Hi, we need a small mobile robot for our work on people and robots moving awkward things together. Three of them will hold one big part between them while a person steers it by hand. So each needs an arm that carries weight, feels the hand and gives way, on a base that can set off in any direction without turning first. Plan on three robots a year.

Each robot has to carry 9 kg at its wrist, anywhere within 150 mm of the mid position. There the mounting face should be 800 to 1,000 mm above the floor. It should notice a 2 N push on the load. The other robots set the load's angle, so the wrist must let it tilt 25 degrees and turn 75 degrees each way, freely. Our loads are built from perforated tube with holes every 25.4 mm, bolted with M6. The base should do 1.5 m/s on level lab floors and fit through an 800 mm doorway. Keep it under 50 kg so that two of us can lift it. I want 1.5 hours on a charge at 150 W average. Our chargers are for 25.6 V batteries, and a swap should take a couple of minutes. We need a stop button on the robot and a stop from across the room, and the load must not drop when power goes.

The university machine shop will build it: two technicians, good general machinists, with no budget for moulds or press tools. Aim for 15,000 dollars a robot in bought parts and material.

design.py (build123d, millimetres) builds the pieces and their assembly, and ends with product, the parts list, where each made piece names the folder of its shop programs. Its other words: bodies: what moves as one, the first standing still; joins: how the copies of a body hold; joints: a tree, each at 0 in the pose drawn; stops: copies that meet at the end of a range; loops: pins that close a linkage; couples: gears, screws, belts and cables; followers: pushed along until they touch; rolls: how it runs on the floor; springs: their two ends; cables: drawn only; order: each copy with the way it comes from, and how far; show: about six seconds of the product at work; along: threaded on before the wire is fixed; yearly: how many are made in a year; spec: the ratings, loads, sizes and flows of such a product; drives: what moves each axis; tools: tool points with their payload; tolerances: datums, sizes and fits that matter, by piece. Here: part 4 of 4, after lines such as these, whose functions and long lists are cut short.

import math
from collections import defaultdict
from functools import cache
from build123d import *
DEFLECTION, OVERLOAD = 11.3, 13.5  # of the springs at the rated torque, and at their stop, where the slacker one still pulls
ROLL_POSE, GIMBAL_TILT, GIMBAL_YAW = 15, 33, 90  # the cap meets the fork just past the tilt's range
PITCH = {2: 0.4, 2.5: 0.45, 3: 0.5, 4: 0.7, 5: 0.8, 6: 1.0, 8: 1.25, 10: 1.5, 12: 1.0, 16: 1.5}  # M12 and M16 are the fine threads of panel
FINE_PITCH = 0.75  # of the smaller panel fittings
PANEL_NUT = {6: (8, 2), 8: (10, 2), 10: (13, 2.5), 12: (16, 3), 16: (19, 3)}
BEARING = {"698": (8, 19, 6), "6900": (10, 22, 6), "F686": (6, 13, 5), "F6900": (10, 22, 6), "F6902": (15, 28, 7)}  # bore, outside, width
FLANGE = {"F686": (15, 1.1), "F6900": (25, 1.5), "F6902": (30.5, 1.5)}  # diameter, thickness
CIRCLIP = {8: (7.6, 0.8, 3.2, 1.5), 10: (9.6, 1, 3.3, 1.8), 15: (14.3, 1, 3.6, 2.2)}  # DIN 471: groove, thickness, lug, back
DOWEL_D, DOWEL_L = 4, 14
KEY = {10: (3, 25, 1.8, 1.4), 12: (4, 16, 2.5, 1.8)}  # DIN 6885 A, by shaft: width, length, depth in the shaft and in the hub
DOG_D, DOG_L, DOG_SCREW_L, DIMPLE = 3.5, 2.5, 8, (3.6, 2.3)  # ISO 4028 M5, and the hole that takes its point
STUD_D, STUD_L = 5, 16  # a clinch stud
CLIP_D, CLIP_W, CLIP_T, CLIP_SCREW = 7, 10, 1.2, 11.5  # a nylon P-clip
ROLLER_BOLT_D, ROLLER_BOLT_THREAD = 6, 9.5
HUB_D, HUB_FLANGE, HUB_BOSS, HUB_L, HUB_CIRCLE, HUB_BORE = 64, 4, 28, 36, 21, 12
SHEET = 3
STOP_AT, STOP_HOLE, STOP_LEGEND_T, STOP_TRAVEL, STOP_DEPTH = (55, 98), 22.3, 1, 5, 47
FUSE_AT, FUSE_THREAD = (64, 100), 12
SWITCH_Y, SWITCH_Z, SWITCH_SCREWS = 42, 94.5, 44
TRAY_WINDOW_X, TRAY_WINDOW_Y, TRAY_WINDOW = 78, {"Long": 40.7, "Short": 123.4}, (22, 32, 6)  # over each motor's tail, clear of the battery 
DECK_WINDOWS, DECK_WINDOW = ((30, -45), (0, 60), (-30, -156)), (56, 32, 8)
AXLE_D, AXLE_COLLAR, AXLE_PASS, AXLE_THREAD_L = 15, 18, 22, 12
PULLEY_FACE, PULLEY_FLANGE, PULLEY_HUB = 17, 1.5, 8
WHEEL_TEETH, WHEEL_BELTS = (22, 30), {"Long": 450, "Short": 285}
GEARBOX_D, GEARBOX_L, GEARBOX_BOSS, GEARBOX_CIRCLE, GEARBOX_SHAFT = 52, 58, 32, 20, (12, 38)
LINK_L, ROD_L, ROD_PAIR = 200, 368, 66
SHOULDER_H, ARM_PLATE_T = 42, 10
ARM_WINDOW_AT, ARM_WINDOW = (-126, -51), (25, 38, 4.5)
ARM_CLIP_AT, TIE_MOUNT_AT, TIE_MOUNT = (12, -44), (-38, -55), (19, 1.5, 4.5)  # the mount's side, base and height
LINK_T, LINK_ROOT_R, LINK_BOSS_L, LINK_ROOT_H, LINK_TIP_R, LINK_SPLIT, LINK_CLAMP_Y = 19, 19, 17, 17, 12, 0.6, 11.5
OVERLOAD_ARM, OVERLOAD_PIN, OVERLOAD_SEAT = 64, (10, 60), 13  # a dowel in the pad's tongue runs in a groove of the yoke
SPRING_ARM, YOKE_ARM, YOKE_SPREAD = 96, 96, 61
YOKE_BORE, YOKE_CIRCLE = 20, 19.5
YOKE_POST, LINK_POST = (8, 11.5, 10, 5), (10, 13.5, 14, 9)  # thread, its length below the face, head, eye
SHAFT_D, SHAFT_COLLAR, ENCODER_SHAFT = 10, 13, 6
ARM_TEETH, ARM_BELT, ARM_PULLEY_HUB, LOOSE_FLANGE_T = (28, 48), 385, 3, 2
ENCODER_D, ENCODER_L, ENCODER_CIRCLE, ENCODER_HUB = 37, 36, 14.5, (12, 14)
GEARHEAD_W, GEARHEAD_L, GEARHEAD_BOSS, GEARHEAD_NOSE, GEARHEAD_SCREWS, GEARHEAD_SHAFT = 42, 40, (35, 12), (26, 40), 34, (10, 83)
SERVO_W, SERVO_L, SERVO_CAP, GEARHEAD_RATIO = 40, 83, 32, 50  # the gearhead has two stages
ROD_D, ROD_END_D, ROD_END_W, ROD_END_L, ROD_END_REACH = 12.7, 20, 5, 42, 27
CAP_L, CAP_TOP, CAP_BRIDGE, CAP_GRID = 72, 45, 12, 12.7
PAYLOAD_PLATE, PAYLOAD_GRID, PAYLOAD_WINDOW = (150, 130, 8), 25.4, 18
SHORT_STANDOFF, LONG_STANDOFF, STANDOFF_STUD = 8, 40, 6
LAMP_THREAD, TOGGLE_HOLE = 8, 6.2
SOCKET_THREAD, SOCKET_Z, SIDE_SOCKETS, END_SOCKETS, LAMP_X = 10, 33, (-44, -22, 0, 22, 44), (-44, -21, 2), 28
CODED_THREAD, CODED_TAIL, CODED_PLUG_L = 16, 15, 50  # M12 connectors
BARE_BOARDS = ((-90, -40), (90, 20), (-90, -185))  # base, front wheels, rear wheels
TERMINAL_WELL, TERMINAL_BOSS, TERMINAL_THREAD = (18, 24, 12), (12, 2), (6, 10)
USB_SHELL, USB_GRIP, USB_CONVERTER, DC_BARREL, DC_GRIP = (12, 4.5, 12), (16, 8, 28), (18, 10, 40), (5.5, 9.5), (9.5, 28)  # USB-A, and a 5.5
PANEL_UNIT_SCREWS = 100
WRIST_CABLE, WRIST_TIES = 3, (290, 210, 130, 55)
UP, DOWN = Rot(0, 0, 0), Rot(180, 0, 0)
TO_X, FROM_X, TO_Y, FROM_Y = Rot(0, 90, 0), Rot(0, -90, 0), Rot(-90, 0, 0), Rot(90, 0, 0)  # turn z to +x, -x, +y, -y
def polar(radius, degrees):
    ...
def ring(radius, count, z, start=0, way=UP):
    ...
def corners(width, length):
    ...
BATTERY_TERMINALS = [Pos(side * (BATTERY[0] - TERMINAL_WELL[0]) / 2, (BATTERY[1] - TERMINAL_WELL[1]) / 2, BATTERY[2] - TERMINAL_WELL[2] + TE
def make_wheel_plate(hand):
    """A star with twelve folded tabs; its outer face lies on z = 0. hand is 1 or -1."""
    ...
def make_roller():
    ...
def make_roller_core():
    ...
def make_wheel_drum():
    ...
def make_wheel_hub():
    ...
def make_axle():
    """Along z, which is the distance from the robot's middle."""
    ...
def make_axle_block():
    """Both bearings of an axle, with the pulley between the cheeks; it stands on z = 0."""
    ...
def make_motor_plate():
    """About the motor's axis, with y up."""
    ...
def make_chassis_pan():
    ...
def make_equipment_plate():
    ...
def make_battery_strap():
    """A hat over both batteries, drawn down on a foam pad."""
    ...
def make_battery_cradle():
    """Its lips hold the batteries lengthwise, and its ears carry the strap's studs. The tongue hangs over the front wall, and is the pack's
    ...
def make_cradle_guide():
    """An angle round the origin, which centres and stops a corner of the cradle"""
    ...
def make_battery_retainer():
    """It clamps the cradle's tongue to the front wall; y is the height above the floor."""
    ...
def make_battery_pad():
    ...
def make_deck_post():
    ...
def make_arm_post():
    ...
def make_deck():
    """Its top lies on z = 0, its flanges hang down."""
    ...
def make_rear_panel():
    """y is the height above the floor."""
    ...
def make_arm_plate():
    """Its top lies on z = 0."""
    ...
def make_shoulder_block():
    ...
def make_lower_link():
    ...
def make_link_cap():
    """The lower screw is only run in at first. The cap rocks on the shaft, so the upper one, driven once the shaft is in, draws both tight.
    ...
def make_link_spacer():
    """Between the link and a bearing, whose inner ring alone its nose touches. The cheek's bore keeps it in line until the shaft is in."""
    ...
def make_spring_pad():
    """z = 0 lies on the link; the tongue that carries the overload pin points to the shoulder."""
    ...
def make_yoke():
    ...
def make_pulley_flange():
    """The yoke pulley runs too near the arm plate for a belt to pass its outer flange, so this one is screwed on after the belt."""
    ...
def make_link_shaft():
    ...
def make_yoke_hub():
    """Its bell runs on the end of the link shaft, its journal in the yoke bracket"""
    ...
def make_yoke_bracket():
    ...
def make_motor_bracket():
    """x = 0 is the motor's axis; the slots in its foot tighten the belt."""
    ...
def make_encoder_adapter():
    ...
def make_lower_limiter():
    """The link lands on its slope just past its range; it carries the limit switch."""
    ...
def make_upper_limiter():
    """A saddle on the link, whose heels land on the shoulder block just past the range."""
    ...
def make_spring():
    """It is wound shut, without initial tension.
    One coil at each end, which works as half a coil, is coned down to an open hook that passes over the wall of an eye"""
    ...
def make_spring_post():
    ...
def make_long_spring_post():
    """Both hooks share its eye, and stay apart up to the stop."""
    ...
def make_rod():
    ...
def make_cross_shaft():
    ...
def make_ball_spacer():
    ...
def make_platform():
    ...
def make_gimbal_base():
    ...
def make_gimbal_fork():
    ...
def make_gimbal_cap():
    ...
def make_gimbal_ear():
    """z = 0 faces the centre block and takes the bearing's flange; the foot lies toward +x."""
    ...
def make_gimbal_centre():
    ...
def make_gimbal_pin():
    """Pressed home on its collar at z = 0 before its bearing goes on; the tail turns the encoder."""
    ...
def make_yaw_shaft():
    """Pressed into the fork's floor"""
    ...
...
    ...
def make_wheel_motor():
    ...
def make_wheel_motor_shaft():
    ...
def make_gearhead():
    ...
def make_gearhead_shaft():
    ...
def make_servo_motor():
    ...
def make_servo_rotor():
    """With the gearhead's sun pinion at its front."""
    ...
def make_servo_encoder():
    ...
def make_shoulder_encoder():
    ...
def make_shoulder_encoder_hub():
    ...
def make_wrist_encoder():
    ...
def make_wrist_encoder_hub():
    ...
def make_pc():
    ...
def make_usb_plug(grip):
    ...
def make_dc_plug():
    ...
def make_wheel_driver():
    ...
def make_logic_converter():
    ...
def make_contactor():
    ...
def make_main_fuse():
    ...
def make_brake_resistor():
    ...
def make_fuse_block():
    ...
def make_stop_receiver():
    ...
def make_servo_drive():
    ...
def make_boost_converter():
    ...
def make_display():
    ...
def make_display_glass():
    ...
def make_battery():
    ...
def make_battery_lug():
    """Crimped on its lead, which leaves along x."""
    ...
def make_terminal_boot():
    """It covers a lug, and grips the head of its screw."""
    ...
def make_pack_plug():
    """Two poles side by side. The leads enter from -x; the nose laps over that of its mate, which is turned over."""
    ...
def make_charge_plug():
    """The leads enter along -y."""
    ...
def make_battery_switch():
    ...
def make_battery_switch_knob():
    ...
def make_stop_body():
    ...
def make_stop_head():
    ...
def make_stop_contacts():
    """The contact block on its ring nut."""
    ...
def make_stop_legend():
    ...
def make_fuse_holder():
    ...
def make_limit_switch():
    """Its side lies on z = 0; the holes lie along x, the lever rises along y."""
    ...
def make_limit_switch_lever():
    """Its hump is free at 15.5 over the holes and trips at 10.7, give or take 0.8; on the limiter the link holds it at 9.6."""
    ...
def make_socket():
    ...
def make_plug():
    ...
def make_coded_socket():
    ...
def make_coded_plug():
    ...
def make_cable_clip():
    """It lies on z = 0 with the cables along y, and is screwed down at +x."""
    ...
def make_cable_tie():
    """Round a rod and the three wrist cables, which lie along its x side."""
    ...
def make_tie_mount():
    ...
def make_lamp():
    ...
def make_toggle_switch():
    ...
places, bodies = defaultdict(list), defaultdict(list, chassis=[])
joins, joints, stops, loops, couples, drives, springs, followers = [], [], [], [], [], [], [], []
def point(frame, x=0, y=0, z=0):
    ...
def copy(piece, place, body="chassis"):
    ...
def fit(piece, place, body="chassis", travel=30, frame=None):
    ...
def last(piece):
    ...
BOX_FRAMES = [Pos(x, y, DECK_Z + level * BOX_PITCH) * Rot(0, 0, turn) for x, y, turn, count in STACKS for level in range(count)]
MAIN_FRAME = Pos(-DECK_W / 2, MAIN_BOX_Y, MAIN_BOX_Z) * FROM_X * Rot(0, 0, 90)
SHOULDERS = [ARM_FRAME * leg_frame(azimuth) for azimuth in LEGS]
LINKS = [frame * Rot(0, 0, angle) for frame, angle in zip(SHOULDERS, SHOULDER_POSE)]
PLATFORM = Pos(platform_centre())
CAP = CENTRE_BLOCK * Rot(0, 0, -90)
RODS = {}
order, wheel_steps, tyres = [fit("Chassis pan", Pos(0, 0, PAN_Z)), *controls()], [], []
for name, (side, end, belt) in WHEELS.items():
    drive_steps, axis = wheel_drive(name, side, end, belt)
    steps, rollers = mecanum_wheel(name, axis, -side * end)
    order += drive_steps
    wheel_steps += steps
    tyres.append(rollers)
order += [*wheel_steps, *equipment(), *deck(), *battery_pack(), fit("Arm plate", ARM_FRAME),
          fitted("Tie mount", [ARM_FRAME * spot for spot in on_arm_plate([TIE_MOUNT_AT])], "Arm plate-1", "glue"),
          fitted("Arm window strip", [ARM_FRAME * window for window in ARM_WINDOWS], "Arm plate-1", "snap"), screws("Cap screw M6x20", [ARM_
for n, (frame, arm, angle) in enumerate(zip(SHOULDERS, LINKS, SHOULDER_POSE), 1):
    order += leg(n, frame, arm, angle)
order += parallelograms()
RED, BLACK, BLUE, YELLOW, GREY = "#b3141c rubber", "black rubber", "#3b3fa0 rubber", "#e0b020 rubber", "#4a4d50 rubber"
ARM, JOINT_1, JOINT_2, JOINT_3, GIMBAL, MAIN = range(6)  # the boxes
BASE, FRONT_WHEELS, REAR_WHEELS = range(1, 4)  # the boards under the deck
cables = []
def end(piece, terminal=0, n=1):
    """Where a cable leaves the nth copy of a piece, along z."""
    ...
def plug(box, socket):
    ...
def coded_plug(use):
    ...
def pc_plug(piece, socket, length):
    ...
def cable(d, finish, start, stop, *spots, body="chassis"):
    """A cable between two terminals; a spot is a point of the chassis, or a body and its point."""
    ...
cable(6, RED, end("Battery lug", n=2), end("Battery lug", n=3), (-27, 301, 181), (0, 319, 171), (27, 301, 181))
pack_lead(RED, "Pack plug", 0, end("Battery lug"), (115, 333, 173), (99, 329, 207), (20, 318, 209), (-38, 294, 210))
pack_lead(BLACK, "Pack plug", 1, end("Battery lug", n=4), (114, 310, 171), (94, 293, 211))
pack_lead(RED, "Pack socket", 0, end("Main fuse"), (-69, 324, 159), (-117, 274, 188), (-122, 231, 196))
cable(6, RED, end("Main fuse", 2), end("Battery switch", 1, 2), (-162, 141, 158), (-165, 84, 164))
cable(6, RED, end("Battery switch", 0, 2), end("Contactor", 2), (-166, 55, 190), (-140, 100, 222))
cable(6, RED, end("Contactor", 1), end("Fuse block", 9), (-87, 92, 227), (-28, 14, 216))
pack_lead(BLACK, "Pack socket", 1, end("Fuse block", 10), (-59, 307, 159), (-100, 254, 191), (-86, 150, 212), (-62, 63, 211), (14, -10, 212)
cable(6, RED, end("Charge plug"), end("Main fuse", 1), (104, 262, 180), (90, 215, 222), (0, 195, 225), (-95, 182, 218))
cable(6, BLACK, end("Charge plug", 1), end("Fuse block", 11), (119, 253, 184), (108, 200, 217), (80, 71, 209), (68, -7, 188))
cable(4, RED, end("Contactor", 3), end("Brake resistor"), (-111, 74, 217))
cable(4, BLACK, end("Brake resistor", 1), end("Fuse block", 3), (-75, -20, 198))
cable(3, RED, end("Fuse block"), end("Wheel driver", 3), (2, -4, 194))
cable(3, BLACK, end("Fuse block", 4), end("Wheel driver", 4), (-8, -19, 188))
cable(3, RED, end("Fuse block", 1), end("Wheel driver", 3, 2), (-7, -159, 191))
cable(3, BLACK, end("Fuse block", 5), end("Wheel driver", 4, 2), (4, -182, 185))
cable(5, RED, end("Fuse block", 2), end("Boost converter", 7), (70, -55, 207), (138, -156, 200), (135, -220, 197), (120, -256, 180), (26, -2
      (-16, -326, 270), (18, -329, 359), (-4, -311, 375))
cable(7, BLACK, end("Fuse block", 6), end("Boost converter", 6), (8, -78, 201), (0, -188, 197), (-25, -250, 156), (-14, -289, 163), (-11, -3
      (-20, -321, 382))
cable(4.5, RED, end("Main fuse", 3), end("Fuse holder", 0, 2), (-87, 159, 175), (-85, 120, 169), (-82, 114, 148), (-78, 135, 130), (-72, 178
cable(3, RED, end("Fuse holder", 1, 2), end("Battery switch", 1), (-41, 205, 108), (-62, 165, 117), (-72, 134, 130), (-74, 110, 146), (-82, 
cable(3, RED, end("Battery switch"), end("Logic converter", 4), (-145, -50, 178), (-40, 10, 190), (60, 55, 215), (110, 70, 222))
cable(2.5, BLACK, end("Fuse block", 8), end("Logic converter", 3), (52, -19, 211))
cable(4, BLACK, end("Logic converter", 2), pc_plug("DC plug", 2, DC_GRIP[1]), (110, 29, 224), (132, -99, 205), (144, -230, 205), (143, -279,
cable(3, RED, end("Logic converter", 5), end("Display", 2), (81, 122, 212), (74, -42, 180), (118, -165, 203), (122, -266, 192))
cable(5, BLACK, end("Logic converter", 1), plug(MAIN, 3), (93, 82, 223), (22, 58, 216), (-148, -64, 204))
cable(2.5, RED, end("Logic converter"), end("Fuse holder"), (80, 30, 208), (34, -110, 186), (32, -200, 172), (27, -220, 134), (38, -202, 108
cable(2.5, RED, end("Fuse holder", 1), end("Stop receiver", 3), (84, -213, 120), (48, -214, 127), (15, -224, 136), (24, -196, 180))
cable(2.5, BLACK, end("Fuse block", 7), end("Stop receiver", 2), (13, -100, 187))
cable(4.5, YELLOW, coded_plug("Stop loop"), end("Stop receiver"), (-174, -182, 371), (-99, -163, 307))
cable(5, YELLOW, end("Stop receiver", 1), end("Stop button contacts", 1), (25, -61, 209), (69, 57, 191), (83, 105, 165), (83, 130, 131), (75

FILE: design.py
cable(4.5, BLACK, coded_plug("Contactor"), end("Contactor"), (-173, -232, 374), (-130, -192, 323), (-22, -111, 208), (-34, 1, 209), (-100, 71, 219))

# Links between the PC and the controllers
cable(5, BLUE, plug(MAIN, 1), pc_plug("USB converter", 0, USB_CONVERTER[2]), (-175, -86, 280), (-146, -129, 320), (-160, -261, 333), (-160, -312, 313), (-152, -304, 225),
      (-33, -300, 130), (45, -305, 150))
cable(4, BLACK, end("Display"), pc_plug("USB plug", 1, USB_GRIP[2]), (86, -292, 180))
cable(5, BLUE, plug(MAIN, 0), end("Controller board", 4, BASE), (-165, -89, 283), (-141, -111, 306), (-142, -244, 341), (-162, -291, 319), (-164, -323, 297),
      (-153, -312, 240), (-96, -285, 169), (-58, -28, 167))
cable(5, BLUE, plug(MAIN, 2), plug(ARM, 4), (-179, -86, 247), (-212, -18, 322), (-173, 30, 318), (-204, 71, 324), (-213, 98, 285))
cable(5, GREY, plug(ARM, 0), plug(JOINT_1, 4), (-225, 169, 301))
cable(5, BLUE, plug(ARM, 1), plug(JOINT_2, 4), (-220, 203, 264), (-214, 222, 258), (-147, 243, 252), (-95, 261, 251), (-55, 252, 253), (21, 249, 259), (62, 256, 262),
      (102, 251, 262), (209, 250, 261), (220, 229, 270))
cable(5, GREY, plug(ARM, 2), plug(JOINT_3, 4), (-220, 184, 275), (-206, 230, 275), (-144, 252, 265), (-100, 272, 262), (-57, 256, 260), (11, 247, 265), (67, 266, 277),
      (118, 252, 281), (207, 248, 316), (219, 219, 321))
cable(5, BLACK, plug(ARM, 3), plug(GIMBAL, 4), (-220, 48, 275), (-217, -15, 290))
cable(4, GREY, end("Controller board", 0, BASE), end("Controller board", 4, FRONT_WHEELS), (-31, -50, 181), (71, 15, 192))
cable(4, GREY, end("Controller board", 1, BASE), end("Controller board", 4, REAR_WHEELS), (-59, -79, 181))

# Wheel motors and their encoders
cable(2.5, RED, end("Wheel motor"), end("Wheel driver"), (-44, 31, 182))
cable(2.5, BLACK, end("Wheel motor", 1), end("Wheel driver", 1), (-40, 33, 186))
cable(3.5, GREY, end("Wheel motor", 2), end("Controller board", 5, FRONT_WHEELS), (-33, 20, 164))
cable(2.5, RED, end("Wheel motor", 0, 2), end("Wheel driver", 0, 2), (-52, -148, 167))
cable(2.5, BLACK, end("Wheel motor", 1, 2), end("Wheel driver", 1, 2), (-41, -176, 190))
cable(3.5, GREY, end("Wheel motor", 2, 2), end("Controller board", 5, REAR_WHEELS), (-85, -150, 163))
cable(2.5, RED, end("Wheel motor", 0, 3), end("Wheel driver", 5), (76, 75, 171))
cable(2.5, BLACK, end("Wheel motor", 1, 3), end("Wheel driver", 6), (57, 57, 185))
cable(3.5, GREY, end("Wheel motor", 2, 3), end("Controller board", 6, FRONT_WHEELS), (78, 43, 186))
cable(2.5, RED, end("Wheel motor", 0, 4), end("Wheel driver", 5, 2), (30, -87, 180))
cable(2.5, BLACK, end("Wheel motor", 1, 4), end("Wheel driver", 6, 2), (41, -99, 182))
cable(3.5, GREY, end("Wheel motor", 2, 4), end("Controller board", 6, REAR_WHEELS), (25, -80, 186), (-89, -205, 166))
cable(3, GREY, end("Controller board", 0, FRONT_WHEELS), end("Wheel driver", 2), (49, -15, 171))
cable(3, GREY, end("Controller board", 0, REAR_WHEELS), end("Wheel driver", 2, 2), (-35, -205, 185))

# Shoulder 1
cable(4, RED, end("Boost converter", 2), end("Servo drive", 0, 2), (-13, -252, 386))
cable(4, BLACK, end("Boost converter", 3), end("Servo drive", 1, 2), (-44, -276, 386))
cable(7, BLACK, end("Servo drive", 2, 2), end("Servo motor"), (34, -214, 379), (51, -190, 381), (62, -156, 339), (80, -132, 315), (93, -114, 302), (107, -73, 278),
      (91, -46, 270), (66, -26, 266), (37, -3, 265), (12, 29, 276), (-11, 61, 304), (-20, 82, 331), (-51, 93, 364), (-54, 92, 394), (-16, 78, 431), (-6, 93, 449),
      (-16, 116, 458))
cable(6, BLACK, end("Servo drive", 3, 2), end("Servo encoder"), (44, -184, 385), (73, -150, 354), (79, -118, 326), (111, -61, 290), (53, -6, 277), (22, 39, 289),
      (-46, 96, 383), (-62, 96, 440), (-81, 104, 479), (-103, 121, 479))
cable(5, BLUE, plug(JOINT_1, 2), end("Servo drive", 4, 2), (-218, 76, 339), (-157, 19, 344), (-115, -73, 350), (13, -206, 403))
cable(4.5, BLACK, end("Shoulder encoder"), plug(JOINT_1, 1), (-97, 232, 378), (-131, 197, 360), (-203, 177, 364), (-212, 174, 339))
cable(4.5, BLACK, end("Shoulder encoder", 0, 2), plug(JOINT_1, 0), (167, 220, 375), (155, 212, 360), (-84, 229, 380), (-156, 194, 371), (-228, 177, 362))
cable(3, BLACK, end("Limit switch"), plug(JOINT_1, 5), (-25, 284, 348))

# Shoulder 2
cable(4, RED, end("Boost converter"), end("Servo drive"), (-112, -274, 380))
cable(4, BLACK, end("Boost converter", 1), end("Servo drive", 1), (-99, -274, 382))
cable(7, BLACK, end("Servo drive", 2), end("Servo motor", 0, 2), (-84, -207, 383), (-60, -175, 373), (-45, -153, 339), (-24, -136, 308), (2, -123, 279), (17, -102, 271),
      (23, -73, 284), (14, -54, 300), (-30, -27, 379), (-5, 22, 425), (-38, 39, 457), (-64, 3, 464))
cable(6, BLACK, end("Servo drive", 3), end("Servo encoder", 0, 2), (-92, -181, 383), (-66, -146, 372), (11, -109, 291), (28, -60, 303), (-23, -34, 377), (1, -37, 463),
      (-9, -72, 486))
cable(5, BLUE, plug(JOINT_2, 2), end("Servo drive", 4), (232, 97, 264), (194, 24, 259), (191, -39, 257), (93, -125, 267), (33, -135, 280), (-36, -146, 345),
      (-75, -183, 380))
cable(4.5, BLACK, end("Shoulder encoder", 0, 3), plug(JOINT_2, 1), (-107, -124, 373), (-9, -55, 338), (48, 36, 285), (200, 76, 280), (221, 105, 271))
cable(4.5, BLACK, end("Shoulder encoder", 0, 4), plug(JOINT_2, 0), (-231, 87, 404), (-232, 97, 392), (-228, 107, 384), (-219, 114, 378), (-205, 118, 374), (-79, 106, 372),
      (-61, 103, 369), (-36, 98, 359), (-26, 94, 353), (-12, 87, 341), (35, 43, 295), (51, 39, 289), (88, 44, 285), (121, 59, 287), (137, 63, 288), (154, 64, 294),
      (193, 68, 297), (216, 78, 286), (214, 97, 277))
cable(3, BLACK, end("Limit switch", 0, 2), plug(JOINT_2, 5), (-42, -57, 345))

# Shoulder 3
cable(4, RED, end("Boost converter", 4), end("Servo drive", 0, 3), (-9, -267, 380), (108, -249, 386))
cable(4, BLACK, end("Boost converter", 5), end("Servo drive", 1, 3), (32, -262, 385), (125, -252, 381))
cable(7, BLACK, end("Servo drive", 2, 3), end("Servo motor", 0, 3), (140, -208, 381), (145, -177, 381), (150, -146, 324), (156, -117, 293), (175, -70, 273),
      (157, -32, 276), (148, -20, 283), (131, -5, 306), (71, 67, 391), (39, 56, 423), (44, 37, 446), (71, 28, 456))
cable(6, BLACK, end("Servo drive", 3, 3), end("Servo encoder", 0, 3), (141, -162, 387), (150, -113, 290), (174, -65, 290), (157, -31, 299), (70, 52, 387), (63, 84, 452),
      (101, 95, 488))
cable(5, BLUE, plug(JOINT_3, 2), end("Servo drive", 4, 3), (237, 80, 317), (214, 9, 305), (230, -78, 290), (185, -157, 301), (158, -163, 371), (147, -187, 375))
cable(4.5, BLACK, end("Shoulder encoder", 0, 5), plug(JOINT_3, 1), (194, 24, 385), (184, 78, 353), (231, 105, 356), (232, 130, 335))
cable(4.5, BLACK, end("Shoulder encoder", 0, 6), plug(JOINT_3, 0), (76, -180, 392), (73, -180, 384), (67, -177, 376), (51, -158, 362), (71, -124, 343), (104, -62, 302),
      (114, -42, 295), (121, -18, 297), (154, 53, 298), (200, 72, 286), (223, 93, 309))
cable(3, BLACK, end("Limit switch", 0, 3), plug(JOINT_3, 5), (143, -14, 333))

# The shoulders' brakes: a two-core lead from each drive's brake output runs beside the motor's cable
cable(4, BLACK, end("Servo drive", 5, 2), end("Servo motor", 1), (59, -198, 379), (73, -144, 335), (103, -88, 294), (75, -27, 272), (22, 25, 268), (-19, 86, 322),
      (-47, 106, 374), (-28, 76, 455), (-54, 102, 483))
cable(4, BLACK, end("Servo drive", 5), end("Servo motor", 1, 2), (-64, -198, 382), (-46, -162, 363), (-20, -143, 311), (21, -110, 273), (29, -63, 288), (-4, -47, 346),
      (-21, -20, 394), (-14, 4, 446), (-21, -23, 482))
cable(4, BLACK, end("Servo drive", 5, 3), end("Servo motor", 1, 3), (156, -192, 382), (155, -153, 344), (163, -119, 301), (175, -60, 279), (142, -6, 300), (109, 36, 337),
      (83, 69, 385), (56, 51, 454), (83, 57, 482))

# Leads inside the boxes, from each socket and lamp to its board
for n, frame in enumerate(BOX_FRAMES, len(BARE_BOARDS) + 1):
    for k, socket in enumerate([*BOX_SOCKETS, BOX_LAMP]):
        y = socket.position.Y
        round_the_post = [point(frame, 27, 0.9 * y, 30)] if abs(y) == SIDE_SOCKETS[-1] else []
        cable(2, GREY, frame * socket * Pos(0, 0, -10) * DOWN, end("Controller board", k, n), *round_the_post)
lid_fittings = [places["Toggle switch"][0] * Pos(0, 0, -4), *places["Lamp"][-2:]]
coded_fittings = [MAIN_FRAME * socket * Pos(0, 0, 10 - CODED_TAIL) for socket in CODED_SOCKETS.values()]
for k, fitting in enumerate([*[MAIN_FRAME * socket for socket in MAIN_BOX_SOCKETS], *coded_fittings, *lid_fittings]):
    cable(1.5, GREY, fitting * Pos(0, 0, -10) * DOWN, end("Main board", k))

# The wrist cables loop round the gimbal and are tied down one rod. From the last tie 400 hang free to a clip under the arm plate:
# the raised link takes up 360 of them, and under the lowered one the loop stays above the wheel
TIED_ROD = "rod 2b"
ON_ROD = RODS[TIED_ROD] * Rot(0, 0, 180)
for height in WRIST_TIES:
    order.append({"put": [copy("Cable tie", ON_ROD * Pos(0, 0, height), TIED_ROD)], "in_place": "tied"})
    joins.append([last("Cable tie"), "Rod-4", "tie"])
ARM_CLIP = SHOULDERS[1] * Pos(ARM_CLIP_AT[0], -SHOULDER_H - ARM_PLATE_T, ARM_CLIP_AT[1]) * FROM_Y * Rot(0, 0, 90)
order += [fit("Cable clip", ARM_CLIP, travel=15), fit("Button screw M5x12", ARM_CLIP * Pos(CLIP_SCREW, 0, 2 * CLIP_T), travel=15)]
WRIST_LOOPS = {  # from the middle of the platform
    "platform": ((-2, -28, -25), (-18, -62, -32), (-50, -88, -33)),
    "gimbal fork": ((16, 68, 44), (56, 68, 44), (90, 20, 44), (70, -46, 38), (14, -72, 30), (-42, -80, 8)),
    "gimbal cap": ((80, -12, 62), (88, -48, 52), (56, -76, 44), (6, -72, 36), (-46, -74, 12)),
}
WRIST_SLACK = ((210, -50), (160, -110), (85, -115))  # in the link's plane
WRIST_DROPS = [[(-100, -76, 352), (-156, -76, 320), (-205, -79, 298)], [(-98, -66, 352), (-158, -64, 322), (-205, -60, 298)], [(-108, -58, 350), (-158, -46, 322), (-205, -40, 298)]]
for k, (body, loop) in enumerate(WRIST_LOOPS.items()):
    beside = (1 - k) * WRIST_CABLE
    loop = [(body if n < 2 else "platform", point(PLATFORM, *spot)) for n, spot in enumerate(loop)]
    tied = [(TIED_ROD, point(ON_ROD, (ROD_D + WRIST_CABLE) / 2 + 0.3, beside, height)) for height in (WRIST_TIES[0] + 12, *WRIST_TIES, WRIST_TIES[-1] - 12)]
    across, up = polar(0.6 * WRIST_CABLE, 120 * k + 150)
    slack = [(TIED_ROD, point(ON_ROD, 17, beside + 8, 0)), *[("link 2", point(LINKS[1], x, y, -56 - beside)) for x, y in WRIST_SLACK]]
    clipped = [point(ARM_CLIP, across, y, CLIP_D / 2 + CLIP_T + up) for y in (-3 * CLIP_W, -CLIP_W / 2, CLIP_W / 2, 2 * CLIP_W)]
    cable(WRIST_CABLE, BLACK, end("Wrist encoder", n=k + 1), plug(GIMBAL, (3, 2, 1)[k]), *loop, *tied, *slack, *clipped, *WRIST_DROPS[k], body=body)

if __name__ == "__main__":
    assembly = Compound(children=[
        *[place * make_chassis_pan() for place in places["Chassis pan"]],  # Chassis pan
        *[place * make_stud() for place in places["Clinch stud"]],  # Clinch stud
        *[place * make_battery_switch() for place in places["Battery switch"]],  # Battery switch
        *[place * make_battery_switch_knob() for place in places["Battery switch knob"]],  # Battery switch knob
        *[place * make_button_screw(4, 10) for place in places["Button screw M4x10"]],  # Button screw M4x10
        *[place * make_fuse_holder() for place in places["Fuse holder"]],  # Fuse holder
        *[place * make_panel_nut(FUSE_THREAD) for place in places["Fuse holder nut"]],  # Fuse holder nut
        *[place * make_charge_plug() for place in places["Charge plug"]],  # Charge plug
        *[place * make_cap_screw(3, 20) for place in places["Cap screw M3x20"]],  # Cap screw M3x20
        *[place * make_battery_retainer() for place in places["Battery retainer"]],  # Battery retainer
        *[place * make_stop_legend() for place in places["Stop legend"]],  # Stop legend
        *[place * make_stop_body() for place in places["Stop button body"]],  # Stop button body
        *[place * make_stop_head() for place in places["Stop button head"]],  # Stop button head
        *[place * make_stop_contacts() for place in places["Stop button contacts"]],  # Stop button contacts
        *[place * make_axle_block() for place in places["Axle block"]],  # Axle block
        *[place * make_outer_ring("F6902") for place in places["Bearing F6902 outer ring"]],  # Bearing F6902 outer ring
        *[place * make_inner_ring("F6902") for place in places["Bearing F6902 inner ring"]],  # Bearing F6902 inner ring
        *[place * make_button_screw(5, 12) for place in places["Button screw M5x12"]],  # Button screw M5x12
        *[place * make_wheel_gearbox() for place in places["Wheel gearbox"]],  # Wheel gearbox
        *[place * make_wheel_motor() for place in places["Wheel motor"]],  # Wheel motor
        *[place * make_wheel_motor_shaft() for place in places["Wheel motor shaft"]],  # Wheel motor shaft
        *[place * make_motor_plate() for place in places["Motor plate"]],  # Motor plate
        *[place * make_cap_screw(5, 16) for place in places["Cap screw M5x16"]],  # Cap screw M5x16
        *[place * make_key(HUB_BORE) for place in places["Key 4x16"]],  # Key 4x16
        *[place * make_pulley(WHEEL_TEETH[0], GEARBOX_SHAFT[0]) for place in places["Wheel motor pulley"]],  # Wheel motor pulley
        *[place * make_set_screw() for place in places["Set screw M5x5"]],  # Set screw M5x5
        *[place * make_belt(WHEEL_BELTS["Long"], WHEEL_TEETH) for place in places["Long wheel belt"]],  # Long wheel belt
        *[place * make_pulley(WHEEL_TEETH[1], AXLE_D) for place in places["Axle pulley"]],  # Axle pulley
        *[place * make_axle() for place in places["Axle"]],  # Axle
        *[place * make_dog_screw() for place in places["Dog screw"]],  # Dog screw
        *[place * make_circlip(15) for place in places["Circlip 15"]],  # Circlip 15
        *[place * make_wheel_drum() for place in places["Wheel drum"]],  # Wheel drum
        *[place * make_wheel_plate(-1) for place in places["Left wheel plate"]],  # Left wheel plate
        *[place * make_wheel_hub() for place in places["Wheel hub"]],  # Wheel hub
        *[place * make_button_screw(4, 16) for place in places["Button screw M4x16"]],  # Button screw M4x16
        *[place * make_roller() for place in places["Roller"]],  # Roller
        *[place * make_roller_core() for place in places["Roller core"]],  # Roller core
        *[place * make_roller_bolt() for place in places["Roller bolt"]],  # Roller bolt
        *[place * make_nut(5, locking=True) for place in places["Lock nut M5"]],  # Lock nut M5
        *[place * make_washer() for place in places["Washer M6"]],  # Washer M6
        *[place * make_button_screw(6, 12) for place in places["Button screw M6x12"]],  # Button screw M6x12
        *[place * make_belt(WHEEL_BELTS["Short"], WHEEL_TEETH) for place in places["Short wheel belt"]],  # Short wheel belt
        *[place * make_wheel_plate(1) for place in places["Right wheel plate"]],  # Right wheel plate
        *[place * make_equipment_plate() for place in places["Equipment plate"]],  # Equipment plate
        *[place * make_clinch_nut() for place in places["Clinch nut"]],  # Clinch nut
        *[place * make_edge_strip(TRAY_WINDOW, SHEET) for place in places["Motor window strip"]],  # Motor window strip
        *[place * make_standoff(SHORT_STANDOFF) for place in places["Standoff M3x8"]],  # Standoff M3x8
        *[place * make_controller_board() for place in places["Controller board"]],  # Controller board
        *[place * make_button_screw(3, 6) for place in places["Button screw M3x6"]],  # Button screw M3x6
        *[place * make_pc() for place in places["PC"]],  # PC
        *[place * make_wheel_driver() for place in places["Wheel driver"]],  # Wheel driver
        *[place * make_logic_converter() for place in places["Logic converter"]],  # Logic converter
        *[place * make_contactor() for place in places["Contactor"]],  # Contactor
        *[place * make_fuse_block() for place in places["Fuse block"]],  # Fuse block
        *[place * make_stop_receiver() for place in places["Stop receiver"]],  # Stop receiver
        *[place * make_main_fuse() for place in places["Main fuse"]],  # Main fuse
        *[place * make_brake_resistor() for place in places["Brake resistor"]],  # Brake resistor
        *[place * make_cradle_guide() for place in places["Cradle guide"]],  # Cradle guide
        *[place * make_battery_cradle() for place in places["Battery cradle"]],  # Battery cradle
        *[place * make_battery() for place in places["Battery"]],  # Battery
        *[place * make_battery_strap() for place in places["Battery strap"]],  # Battery strap
        *[place * make_battery_pad() for place in places["Battery pad"]],  # Battery pad
        *[place * make_battery_lug() for place in places["Battery lug"]],  # Battery lug
        *[place * make_cap_screw(*TERMINAL_THREAD) for place in places["Terminal screw"]],  # Terminal screw
        *[place * make_terminal_boot() for place in places["Terminal boot"]],  # Terminal boot
        *[place * make_pack_plug() for place in places["Pack plug"]],  # Pack plug
        *[place * make_pack_plug() for place in places["Pack socket"]],  # Pack socket
        *[place * make_deck_post() for place in places["Deck post"]],  # Deck post
        *[place * make_deck() for place in places["Deck"]],  # Deck
        *[place * make_edge_strip(DECK_WINDOW, SHEET) for place in places["Deck window strip"]],  # Deck window strip
        *[place * make_arm_post() for place in places["Arm post"]],  # Arm post
        *[place * make_button_screw(6, 16) for place in places["Button screw M6x16"]],  # Button screw M6x16
        *[place * make_board_box() for place in places["Board box"]],  # Board box
        *[place * make_standoff(LONG_STANDOFF) for place in places["Standoff M3x40"]],  # Standoff M3x40
        *[place * make_socket() for place in places["Panel socket"]],  # Panel socket
        *[place * make_panel_nut(SOCKET_THREAD) for place in places["Panel socket nut"]],  # Panel socket nut
        *[place * make_lamp() for place in places["Lamp"]],  # Lamp
        *[place * make_panel_nut(LAMP_THREAD) for place in places["Lamp nut"]],  # Lamp nut
        *[place * make_box_lid() for place in places["Box lid"]],  # Box lid
        *[place * make_main_box() for place in places["Main box"]],  # Main box
        *[place * make_main_board() for place in places["Main board"]],  # Main board
        *[place * make_coded_socket() for place in places["Contactor socket"]],  # Contactor socket
        *[place * make_panel_nut(CODED_THREAD) for place in places["Contactor socket nut"]],  # Contactor socket nut
        *[place * make_coded_socket() for place in places["Stop loop socket"]],  # Stop loop socket
        *[place * make_panel_nut(CODED_THREAD) for place in places["Stop loop socket nut"]],  # Stop loop socket nut
        *[place * make_nut(3) for place in places["Nut M3"]],  # Nut M3
        *[place * make_main_lid() for place in places["Main lid"]],  # Main lid
        *[place * make_toggle_switch() for place in places["Toggle switch"]],  # Toggle switch

        *[place * make_panel_nut(6) for place in places["Toggle switch nut"]],  # Toggle switch nut
        *[place * make_servo_drive() for place in places["Servo drive"]],  # Servo drive
        *[place * make_rear_panel() for place in places["Rear panel"]],  # Rear panel
        *[place * make_boost_converter() for place in places["Boost converter"]],  # Boost converter
        *[place * make_display() for place in places["Display"]],  # Display
        *[place * make_display_glass() for place in places["Display glass"]],  # Display glass
        *[place * make_button_screw(4, 8) for place in places["Button screw M4x8"]],  # Button screw M4x8
        *[place * make_arm_plate() for place in places["Arm plate"]],  # Arm plate
        *[place * make_edge_strip(ARM_WINDOW, ARM_PLATE_T) for place in places["Arm window strip"]],  # Arm window strip
        *[place * make_tie_mount() for place in places["Tie mount"]],  # Tie mount
        *[place * make_cap_screw(6, 20) for place in places["Cap screw M6x20"]],  # Cap screw M6x20
        *[place * make_shoulder_block() for place in places["Shoulder block"]],  # Shoulder block
        *[place * make_outer_ring("F6900") for place in places["Bearing F6900 outer ring"]],  # Bearing F6900 outer ring
        *[place * make_inner_ring("F6900") for place in places["Bearing F6900 inner ring"]],  # Bearing F6900 inner ring
        *[place * make_dowel(DOWEL_D, DOWEL_L) for place in places["Dowel"]],  # Dowel
        *[place * make_cap_screw(5, 20) for place in places["Cap screw M5x20"]],  # Cap screw M5x20
        *[place * make_lower_limiter() for place in places["Lower limiter"]],  # Lower limiter
        *[place * make_cap_screw(3, 16) for place in places["Cap screw M3x16"]],  # Cap screw M3x16
        *[place * make_limit_switch_lever() for place in places["Limit switch lever"]],  # Limit switch lever
        *[place * make_limit_switch() for place in places["Limit switch"]],  # Limit switch
        *[place * make_tapping_screw() for place in places["Tapping screw"]],  # Tapping screw
        *[place * make_lower_link() for place in places["Lower link"]],  # Lower link
        *[place * make_link_cap() for place in places["Link cap"]],  # Link cap
        *[place * make_link_spacer() for place in places["Link spacer"]],  # Link spacer
        *[place * make_cap_screw(4, 16) for place in places["Cap screw M4x16"]],  # Cap screw M4x16
        *[place * make_spring_pad() for place in places["Spring pad"]],  # Spring pad
        *[place * make_dowel(*OVERLOAD_PIN) for place in places["Overload pin"]],  # Overload pin
        *[place * make_long_spring_post() for place in places["Long spring post"]],  # Long spring post
        *[place * make_nut(LINK_POST[0]) for place in places["Jam nut M10"]],  # Jam nut M10
        *[place * make_cap_screw(4, 20) for place in places["Cap screw M4x20"]],  # Cap screw M4x20
        *[place * make_spring_post() for place in places["Spring post"]],  # Spring post
        *[place * make_nut(YOKE_POST[0]) for place in places["Jam nut M8"]],  # Jam nut M8
        *[place * make_upper_limiter() for place in places["Upper limiter"]],  # Upper limiter
        *[place * make_cap_screw(3, 12) for place in places["Cap screw M3x12"]],  # Cap screw M3x12
        *[place * make_link_shaft() for place in places["Link shaft"]],  # Link shaft
        *[place * make_circlip(10) for place in places["Circlip 10"]],  # Circlip 10
        *[place * make_shoulder_encoder() for place in places["Shoulder encoder"]],  # Shoulder encoder
        *[place * make_shoulder_encoder_hub() for place in places["Shoulder encoder hub"]],  # Shoulder encoder hub
        *[place * make_encoder_adapter() for place in places["Encoder adapter"]],  # Encoder adapter
        *[place * make_cap_screw(3, 10) for place in places["Cap screw M3x10"]],  # Cap screw M3x10
        *[place * make_yoke_hub() for place in places["Yoke hub"]],  # Yoke hub
        *[place * make_outer_ring("6900") for place in places["Bearing 6900 outer ring"]],  # Bearing 6900 outer ring
        *[place * make_inner_ring("6900") for place in places["Bearing 6900 inner ring"]],  # Bearing 6900 inner ring
        *[place * make_yoke() for place in places["Yoke"]],  # Yoke
        *[place * make_yoke_pulley() for place in places["Yoke pulley"]],  # Yoke pulley
        *[place * make_cap_screw(4, 25) for place in places["Cap screw M4x25"]],  # Cap screw M4x25
        *[place * make_gearhead() for place in places["Gearhead"]],  # Gearhead
        *[place * make_servo_encoder() for place in places["Servo encoder"]],  # Servo encoder
        *[place * make_gearhead_shaft() for place in places["Gearhead shaft"]],  # Gearhead shaft
        *[place * make_servo_motor() for place in places["Servo motor"]],  # Servo motor
        *[place * make_servo_rotor() for place in places["Servo rotor"]],  # Servo rotor
        *[place * make_motor_bracket() for place in places["Motor bracket"]],  # Motor bracket
        *[place * make_key(GEARHEAD_SHAFT[0]) for place in places["Key 3x25"]],  # Key 3x25
        *[place * make_pulley(ARM_TEETH[0], GEARHEAD_SHAFT[0]) for place in places["Shoulder motor pulley"]],  # Shoulder motor pulley
        *[place * make_belt(ARM_BELT, ARM_TEETH) for place in places["Shoulder belt"]],  # Shoulder belt
        *[place * make_pulley_flange() for place in places["Pulley flange"]],  # Pulley flange
        *[place * make_yoke_bracket() for place in places["Yoke bracket"]],  # Yoke bracket
        *[place * make_spring() for place in places["Spring"]],  # Spring
        *[place * make_cross_shaft() for place in places["Cross shaft"]],  # Cross shaft
        *[place * make_ball_spacer() for place in places["Ball spacer"]],  # Ball spacer
        *[place * make_rod() for place in places["Rod"]],  # Rod
        *[place * make_rod_end() for place in places["Rod end"]],  # Rod end
        *[place * make_rod_end_ball() for place in places["Rod end ball"]],  # Rod end ball
        *[place * make_nut(6) for place in places["Nut M6"]],  # Nut M6
        *[place * make_gimbal_base() for place in places["Gimbal base"]],  # Gimbal base
        *[place * make_outer_ring("698") for place in places["Bearing 698 outer ring"]],  # Bearing 698 outer ring
        *[place * make_inner_ring("698") for place in places["Bearing 698 inner ring"]],  # Bearing 698 inner ring
        *[place * make_platform() for place in places["Platform"]],  # Platform
        *[place * make_gimbal_fork() for place in places["Gimbal fork"]],  # Gimbal fork
        *[place * make_yaw_shaft() for place in places["Yaw shaft"]],  # Yaw shaft
        *[place * make_circlip(8) for place in places["Circlip 8"]],  # Circlip 8
        *[place * make_wrist_encoder() for place in places["Wrist encoder"]],  # Wrist encoder
        *[place * make_wrist_encoder_hub() for place in places["Wrist encoder hub"]],  # Wrist encoder hub
        *[place * make_cap_screw(2.5, 16) for place in places["Cap screw M2.5x16"]],  # Cap screw M2.5x16
        *[place * make_gimbal_centre() for place in places["Gimbal centre"]],  # Gimbal centre
        *[place * make_outer_ring("F686") for place in places["Bearing F686 outer ring"]],  # Bearing F686 outer ring
        *[place * make_inner_ring("F686") for place in places["Bearing F686 inner ring"]],  # Bearing F686 inner ring
        *[place * make_gimbal_pin() for place in places["Gimbal pin"]],  # Gimbal pin
        *[place * make_gimbal_ear() for place in places["Gimbal ear"]],  # Gimbal ear
        *[place * make_cap_screw(2.5, 12) for place in places["Cap screw M2.5x12"]],  # Cap screw M2.5x12
        *[place * make_cap_screw(4, 6) for place in places["Cap screw M4x6"]],  # Cap screw M4x6
        *[place * make_gimbal_cap() for place in places["Gimbal cap"]],  # Gimbal cap
        *[place * make_payload_plate() for place in places["Payload plate"]],  # Payload plate
        *[place * make_cap_screw(4, 12) for place in places["Cap screw M4x12"]],  # Cap screw M4x12
        *[place * make_plug() for place in places["Cable plug"]],  # Cable plug
        *[place * make_coded_plug() for place in places["Contactor plug"]],  # Contactor plug
        *[place * make_coded_plug() for place in places["Stop loop plug"]],  # Stop loop plug
        *[place * make_usb_plug(USB_CONVERTER) for place in places["USB converter"]],  # USB converter
        *[place * make_usb_plug(USB_GRIP) for place in places["USB plug"]],  # USB plug
        *[place * make_dc_plug() for place in places["DC plug"]],  # DC plug
        *[place * make_cable_clip() for place in places["Cable clip"]],  # Cable clip
        *[place * make_cable_tie() for place in places["Cable tie"]],  # Cable tie
    ])


def made(material, finish, *names):
    return {name: {"folder": name.lower().replace(" ", "_"), "material": material, "finish": finish} for name in names}


def bought(what, finish, grams, material="steel", threads=(), **more):
    return {"bought": what, "material": material, "finish": finish, "grams": grams, **({"threads": list(threads)} if threads else {}), **more}


def thread(d, place, length, male=False, pitch=None):
    """A thread that runs from the place along its -z."""
    return {"male": male, "d": d, "pitch": pitch or PITCH[d], "from": point(place), "to": point(place, z=-length)}


def pulley(teeth, bore, grams):
    return bought(f"timing pulley HTD 5M, {teeth} teeth, 15 mm belt, bore {bore}" + " with keyway" * (bore in KEY), "aluminium", grams, "aluminium 6061",
                  [thread(5, Pos(bore / 2 + 6.5, 0, PULLEY_HUB / 2) * TO_X, 6.5)])


def panel_nut(unit, d, finish, material, pitch=None):
    return bought(unit, finish, round(0.01 * d * d, 1), material, [thread(d, Pos(0, 0, PANEL_NUT[d][1]), PANEL_NUT[d][1], pitch=pitch)])


def ball_bearing(size, share):
    bore, outside, width = BEARING[size]
    grams = round(share * 0.0055 * (outside**2 - bore**2) * width, 1)
    return bought(f"flanged ball bearing {size}ZZ, {bore} x {outside} x {width}", "steel", grams, "bearing steel") if size in FLANGE else {"bought": f"BEARING {size}"}


def locking(screw):
    """M3 screws hold the printed pieces too, and liquid thread lock cracks PETG."""
    return " with nylon patch" if " M3x" in screw else " with thread lock"


def belt(length, grade=""):
    return bought(f"timing belt HTD 5M, 5 mm pitch, 15 wide, endless, {length} long{grade}", "black rubber", round(0.05 * length), "rubber", flexible=True)


WHEEL_GEARMOTOR = "planetary gear motor 52 mm, brushed with suppression capacitors, 24 V, 60 W, 3.8 A, 12:1 gearbox, 285 rpm, 2 N m, encoder"
SERVO = f"brushless servo gear motor 40 mm, 48 V, 100 W, 0.32 N m, 3000 rpm, spring brake 0.5 N m, encoder, planetary gearbox {GEARHEAD_RATIO}:1"
SHOULDER_ENCODER = "absolute encoder 37 mm, 23 bit, blind hollow shaft 6 with clamp, 5 V"
WRIST_ENCODER = "capacitive absolute encoder 30 mm, 12 bit, collet clamp for a 5 mm shaft, 5 V"
ROD_END = "rod end M6, male, high-angle ball, bore 6"
STOP_BUTTON = "mushroom emergency stop switch for a 22 mm panel hole, head 40 mm, twist release, two NC contacts 10 A"
BATTERY_SWITCH = "rotary battery switch 48 V 100 A"
PACK_PLUG = "two-pole battery connector 75 A, keyed, mated pair, crimp contacts for 10 mm2"
DISPLAY_UNIT = "display 7 inch, USB-C, 5 V, 4 W"
TOGGLE = "toggle switch M6, on-(on), 3 A"
LIMIT_SWITCH = "subminiature lever microswitch 20 x 10, 5 A"
FUSE_HOLDER = "panel fuse holder M12 with fuse 5 x 20, 5 A for the logic and 1 A for the stop circuit"
SOCKET = "circular connector M8, panel, with nut, 30 V, 3 A"
CODINGS = {"Contactor": "M12, A-coded", "Stop loop": "M12, B-coded"}
ROLLER = "roller for a 203 mm mecanum wheel, polyurethane on an acetal core, 29 x 75, bore 6.2"
LAMP = "panel LED M8 with resistor and nut, 5 V"

product = {
    "name": "Omnid mobile manipulator robot",
    "yearly": 3,
    "pieces": {
        **made("aluminium 5052-H32", "aluminium", "Chassis pan", "Equipment plate", "Battery cradle", "Battery strap", "Deck", "Rear panel",
               "Board box", "Box lid", "Main box", "Main lid", "Battery retainer", "Pulley flange"),
        **made("aluminium 6061-T6", "aluminium", "Axle block", "Motor plate", "Wheel drum", "Deck post", "Arm post", "Arm plate", "Shoulder block", "Lower link",
               "Link cap", "Link spacer", "Spring pad", "Yoke", "Yoke bracket", "Motor bracket", "Rod", "Ball spacer", "Platform", "Gimbal base", "Gimbal fork", "Gimbal centre",
               "Gimbal cap", "Gimbal ear", "Payload plate"),
        **made("aluminium 6061-T6", "black anodised aluminium", "Wheel hub"),
        **made("aluminium 7075-T6", "aluminium", "Yoke hub"),
        **made("structural steel S700MC", "zinc steel", "Right wheel plate", "Left wheel plate"),
        **made("steel C45", "steel", "Axle"),
        **made("steel C45", "blackened steel", "Spring post", "Long spring post"),
        **made("stainless steel 303", "stainless steel", "Link shaft", "Cross shaft", "Gimbal pin", "Yaw shaft"),
        **made("spring steel", "steel", "Spring"),
        **made("PETG", "#6a3fa8 plastic", "Encoder adapter"),
        **made("PETG", "black plastic", "Lower limiter", "Cradle guide"),
        **made("PETG", "white plastic", "Upper limiter"),
        **made("foam", "black foam", "Battery pad"),
        **made("FR4", "green", "Controller board", "Main board"),
        **{name: {"bought": name.replace("Cap screw", "ISO4762").replace("Button screw", "ISO7380") + locking(name), "finish": "zinc steel"}
           for name in places if name.startswith(("Cap screw", "Button screw"))},
        **{f"Bearing {size} {part} ring": ball_bearing(size, share) for size in BEARING for part, share in (("outer", 0.7), ("inner", 0.3))},
        **{f"Circlip {d}": bought(f"shaft circlip DIN 471 {d} x {CIRCLIP[d][1]}", "blackened steel", round(d * d / 350, 2), "spring steel") for d in CIRCLIP},
        **{f"Standoff M3x{length}": bought(f"hexagon standoff M3 x {length}, male-female", "nickel", round(0.2 * length, 1), "brass",
                                           [thread(3, UP, STANDOFF_STUD, male=True), thread(3, Pos(0, 0, length), 6)]) for length in (SHORT_STANDOFF, LONG_STANDOFF)},
        "Set screw M5x5": {"bought": "ISO4026 M5x5"},
        "Dog screw": bought(f"dog point set screw ISO 4028 M5 x {DOG_SCREW_L} with thread lock", "blackened steel", 0.8, "alloy steel", [thread(5, UP, DOG_SCREW_L - DOG_L, male=True)]),
        "Clinch nut": {"bought": "CLINCH M4"},
        "Clinch stud": {"bought": f"STUD M{STUD_D}x{STUD_L}"},
        "Tapping screw": {"bought": "TAPPING 2.2x13"},
        "Nut M3": {"bought": "ISO4032 M3"},
        "Nut M6": {"bought": "ISO4032 M6"},
        "Lock nut M5": {"bought": "ISO7040 M5"},
        "Dowel": {"bought": f"ISO2338 {DOWEL_D}x{DOWEL_L}"},
        "Overload pin": {"bought": "ISO2338 {}x{}".format(*OVERLOAD_PIN)},
        "Washer M6": bought("thick washer DIN 7349 M6", "blackened steel", 4.6),
        **{f"Key {w}x{length}": bought(f"parallel key DIN6885 A {w} x {w} x {length}", "steel", 1.8, "steel C45") for w, length, *_ in KEY.values()},
        **{f"{window} window strip": bought(f"rubber grommet strip for a {t} mm panel, cut to length", "black rubber", grams, "rubber", flexible=True)
           for window, t, grams in (("Motor", SHEET, 1), ("Deck", SHEET, 2), ("Arm", ARM_PLATE_T, 2))},
        "Roller": bought(ROLLER, "#e6dcae plastic", 32, "TPU"),
        "Roller core": bought(ROLLER, "white plastic", 18, "acetal (POM)"),
        "Roller bolt": bought("shoulder screw 6 x 80, M5", "zinc steel", 22, "alloy steel 12.9", [thread(5, UP, ROLLER_BOLT_THREAD, male=True)]),
        **{f"Jam nut M{size}": {"bought": f"ISO4035 M{size}", "finish": "brass"} for size, *_ in (YOKE_POST, LINK_POST)},  # yellow zinc; tightened to 10 and 20 N m
        "Rod end": bought(ROD_END, "zinc steel", 13, "steel", [thread(6, Pos(0, 0, ROD_END_L), ROD_END_L - ROD_END_D / 2 - 2, male=True)]),
        "Rod end ball": bought(ROD_END, "chrome", 8, "bearing steel"),
        "Axle pulley": pulley(WHEEL_TEETH[1], AXLE_D, 90),
        "Wheel motor pulley": pulley(WHEEL_TEETH[0], GEARBOX_SHAFT[0], 48),
        "Shoulder motor pulley": pulley(ARM_TEETH[0], GEARHEAD_SHAFT[0], 80),
        "Yoke pulley": bought(f"timing pulley HTD 5M, {ARM_TEETH[1]} teeth, 15 mm belt, bore {YOKE_BORE}, one flange, four M4 holes", "aluminium", 210, "aluminium 6061",
                              [thread(4, s, YOKE_PULLEY_L) for s in ring(YOKE_CIRCLE, 4, 0, 45, DOWN)]),
        **{f"{kind} wheel belt": belt(length) for kind, length in WHEEL_BELTS.items()},
        "Shoulder belt": belt(ARM_BELT, ", high-torque grade"),
        "Wheel gearbox": bought(WHEEL_GEARMOTOR, "steel", 600, threads=[thread(5, s, 10) for s in ring(GEARBOX_CIRCLE, 4, 0, 45)]),
        "Wheel motor": bought(WHEEL_GEARMOTOR, "black paint", 850),
        "Wheel motor shaft": bought(WHEEL_GEARMOTOR, "steel", 45),
        "Gearhead": bought(SERVO, "aluminium", 380, threads=[thread(4, Pos(x, y), 10) for x, y in corners(GEARHEAD_SCREWS, GEARHEAD_SCREWS)]),
        "Servo motor": bought(SERVO, "black paint", 450),
        "Servo rotor": bought(SERVO, "steel", 110),
        "Servo encoder": bought(SERVO, "grey paint", 80, "aluminium"),
        "Gearhead shaft": bought(SERVO, "steel", 135),
        "Shoulder encoder": bought(SHOULDER_ENCODER, "nickel", 75, "aluminium", [thread(3, s, 6) for s in ring(ENCODER_CIRCLE, 2, 0, way=DOWN)]),
        "Shoulder encoder hub": bought(SHOULDER_ENCODER, "steel", 8),
        "Wrist encoder": bought(WRIST_ENCODER, "grey plastic", 14, "plastic"),
        "Wrist encoder hub": bought(WRIST_ENCODER, "black plastic", 1, "plastic"),
        "Limit switch": bought(LIMIT_SWITCH, "black plastic", 2, "plastic"),
        "Limit switch lever": bought(LIMIT_SWITCH, "stainless steel", 0.2, "stainless steel 304"),
        "Battery": bought("LiFePO4 battery pack 12.8 V 9 Ah, 50 A, 100 A for 10 s, M6 terminals, for use in series, with protection board and thermistor", "black plastic", 1300,
                          "plastic", [thread(TERMINAL_THREAD[0], terminal, TERMINAL_THREAD[1]) for terminal in BATTERY_TERMINALS]),
        "Battery lug": bought("bare ring terminal 10 mm2, M6", "tin", 3.6, "copper"),
        "Terminal screw": {"bought": "ISO4762 M{}x{}".format(*TERMINAL_THREAD), "finish": "stainless steel"},
        "Terminal boot": bought("rubber boot for an M6 battery terminal", "black rubber", 3, "rubber"),
        "Pack plug": bought(PACK_PLUG, "red plastic", 34, "plastic"),
        "Pack socket": bought(PACK_PLUG, "red plastic", 34, "plastic"),
        "Charge plug": bought("two-pole battery connector 50 A, keyed", "grey plastic", 35, "plastic"),
        "Battery switch": bought(BATTERY_SWITCH, "black plastic", 130, "plastic", [thread(4, s, 9) for s in ring(SWITCH_SCREWS / 2, 2, 0, 90, DOWN)]),
        "Battery switch knob": bought(BATTERY_SWITCH, "orange plastic", 15, "plastic"),
        "Fuse holder": bought(FUSE_HOLDER, "black plastic", 9, "plastic", [thread(FUSE_THREAD, UP, 8, male=True)]),
        "Main fuse": bought("covered holder with M6 studs and bolt-down MIDI fuse 32 V, 50 A", "black plastic", 30, "plastic"),
        "Fuse holder nut": panel_nut(FUSE_HOLDER, FUSE_THREAD, "nickel", "brass"),
        "Stop legend": bought("yellow legend disc 58 mm", "yellow plastic", 3, "plastic"),
        "Stop button body": bought(STOP_BUTTON, "black plastic", 14, "pa6", [thread(22, UP, 13, male=True, pitch=1.5)]),
        "Stop button head": bought(STOP_BUTTON, "red plastic", 14, "pa6"),
        "Stop button contacts": bought(STOP_BUTTON, "grey plastic", 32, "pa6", [thread(22, Pos(0, 0, -SHEET - STOP_LEGEND_T), 10, pitch=1.5)]),
        "PC": bought("small PC with wireless network, 19 V, 25 W", "black plastic", 600, "plastic"),
        "USB converter": bought("USB to RS-485 converter in a USB-A plug, 5 V", "blue plastic", 10, "plastic"),
        "USB plug": bought("moulded USB-A plug of the display's USB-C cable, 5 V, 3 A", "black plastic", 6, "plastic"),
        "DC plug": bought("DC barrel plug 5.5 x 2.5, moulded, 5 A", "black plastic", 4, "plastic"),
        "Wheel driver": bought("dual brushed motor driver 24 V, 2 x 15 A", "black anodised aluminium", 90, "aluminium"),
        "Logic converter": bought("DC converter 24 V to 19 V and 5 V, 100 W, outputs with trimmers", "aluminium", 380, "aluminium"),
        "Contactor": bought("changeover contactor 100 A with auxiliary changeover contact, coil 24 V 3 W", "black plastic", 260, "plastic"),
        "Brake resistor": bought("aluminium-clad resistor 0.56 ohm, 50 W, 500 W for 1 s", "aluminium", 32, "aluminium"),
        "Fuse block": bought("fuse block 100 A, six blade fuses, with minus bar, capped M6 feed studs and screw terminals for 16 mm2", "black plastic", 120, "plastic"),
        "Stop receiver": bought("wireless stop receiver 24 V 1 W, two relay outputs, with hand transmitter", "grey plastic", 70, "plastic"),
        "Servo drive": bought("servo drive 48 V, 3 A, 9 A peak, with brake output and braking resistor", "dark grey plastic", 260, "plastic"),
        "Boost converter": bought("DC converter 24 V to 48 V, 25 A, screw terminals for 16 mm2", "aluminium", 750, "aluminium",
                                  [thread(4, s, 9) for s in ring(PANEL_UNIT_SCREWS / 2, 2, 0, way=DOWN)]),
        "Display": bought(DISPLAY_UNIT, "black plastic", 300, "plastic", [thread(4, s, 9) for s in ring(PANEL_UNIT_SCREWS / 2, 2, 0, way=DOWN)]),
        "Display glass": bought(DISPLAY_UNIT, "#555b58 plastic", 30, "glass"),
        "Panel socket": bought(SOCKET, "nickel", 6, "brass",
                               [thread(SOCKET_THREAD, UP, 10, male=True, pitch=FINE_PITCH), thread(8, Pos(0, 0, 4), 7, pitch=1)]),
        "Panel socket nut": panel_nut(SOCKET, SOCKET_THREAD, "nickel", "brass", FINE_PITCH),
        "Cable plug": bought("circular connector M8, moulded cable plug, keyed, 30 V, 3 A", "black plastic", 4, "plastic", [thread(8, Pos(0, 0, 4), 6, male=True, pitch=1)]),
        **{name: piece for use, coding in CODINGS.items() for unit in [f"circular connector {coding}, panel, with leads and nut, 60 V, 4 A"] for name, piece in {
            f"{use} socket": bought(unit, "nickel", 21, "brass", [thread(CODED_THREAD, UP, CODED_TAIL, male=True), thread(12, Pos(0, 0, 4), 9)]),
            f"{use} socket nut": panel_nut(unit, CODED_THREAD, "nickel", "brass"),
            f"{use} plug": bought(f"circular connector {coding}, moulded cable plug, 60 V, 4 A", "black plastic", 23, "plastic", [thread(12, Pos(0, 0, 4), 8.5, male=True)])}.items()},
        "Cable clip": bought(f"nylon P-clip {CLIP_D} mm, {CLIP_W} wide, M5, black", "black plastic", 0.7, "pa6", flexible=True),
        "Cable tie": bought("cable tie 3.6 x 100", "black plastic", 0.3, "pa6", flexible=True),
        "Tie mount": bought(f"self-adhesive cable tie mount {TIE_MOUNT[0]} x {TIE_MOUNT[0]}", "black plastic", 0.8, "pa6"),
        "Lamp": bought(LAMP, "green plastic", 1.5, "plastic", [thread(LAMP_THREAD, UP, 10, male=True, pitch=FINE_PITCH)]),
        "Lamp nut": panel_nut(LAMP, LAMP_THREAD, "nickel", "brass", FINE_PITCH),
        "Toggle switch": bought(TOGGLE, "nickel", 4, "brass", [thread(6, Pos(0, 0, 6), 8, male=True, pitch=FINE_PITCH)]),
        "Toggle switch nut": panel_nut(TOGGLE, 6, "nickel", "brass", FINE_PITCH),
    },
    "bodies": bodies,
    "joins": joins,
    "joints": joints,
    "stops": stops,
    "loops": loops,
    "couples": couples,
    "springs": springs,
    "followers": followers,
    "drives": drives,
    "rolls": {"along": [0, 1, 0], "wheels": tyres},  # the base also drives sideways and turns on the spot
    # The shoulders hold the payload and the arm's own weight anywhere in the work space, within their rated torque and clear of the overload stops
    "tools": [{"on": "Payload plate-1", "at": point(CAP, z=CAP_TOP + PAYLOAD_PLATE[2]), "payload_kg": 9}],
    "tolerances": {"Lower link": {"general": "ISO 2768-mK", "datums": [[SPRING_ARM, 0, -LINK_T / 2], [SHAFT_D / 2, 0, 0]],
                                  "features": [{"at": [LINK_L, 0, 0], "size": "H7", "position": 0.1}]},
                   "together": [["Arm plate", "Shoulder block"], ["Arm plate", "Yoke bracket"]]},

    "cables": cables,
    "order": order,
    "show": [{"move": {"roll": 300, "shoulder 1": 30, "shoulder 2": 30, "shoulder 3": 17, "gimbal roll": -ROLL_POSE}, "seconds": 1.5},
             {"move": {"shoulder 1": -32, "shoulder 2": -32, "shoulder 3": -45, **{f"spring {n}": DEFLECTION for n in (1, 2, 3)}}, "seconds": 1.5},
             {"move": {"shoulder 1": 20, "shoulder 2": -15, "shoulder 3": -28, "gimbal pitch": 20, "gimbal yaw": 40}, "seconds": 1.5},
             {"move": {"roll": 0, "shoulder 1": 0, "shoulder 2": 0, "shoulder 3": 0, "gimbal roll": 0, "gimbal pitch": 0, "gimbal yaw": 0,
                       "spring 1": 0, "spring 2": 0, "spring 3": 0}, "seconds": 1.5}],
    "spec": {"grams": 45000, "volts": 25.6, "watts": 150, "run_hours": 1.5},
}
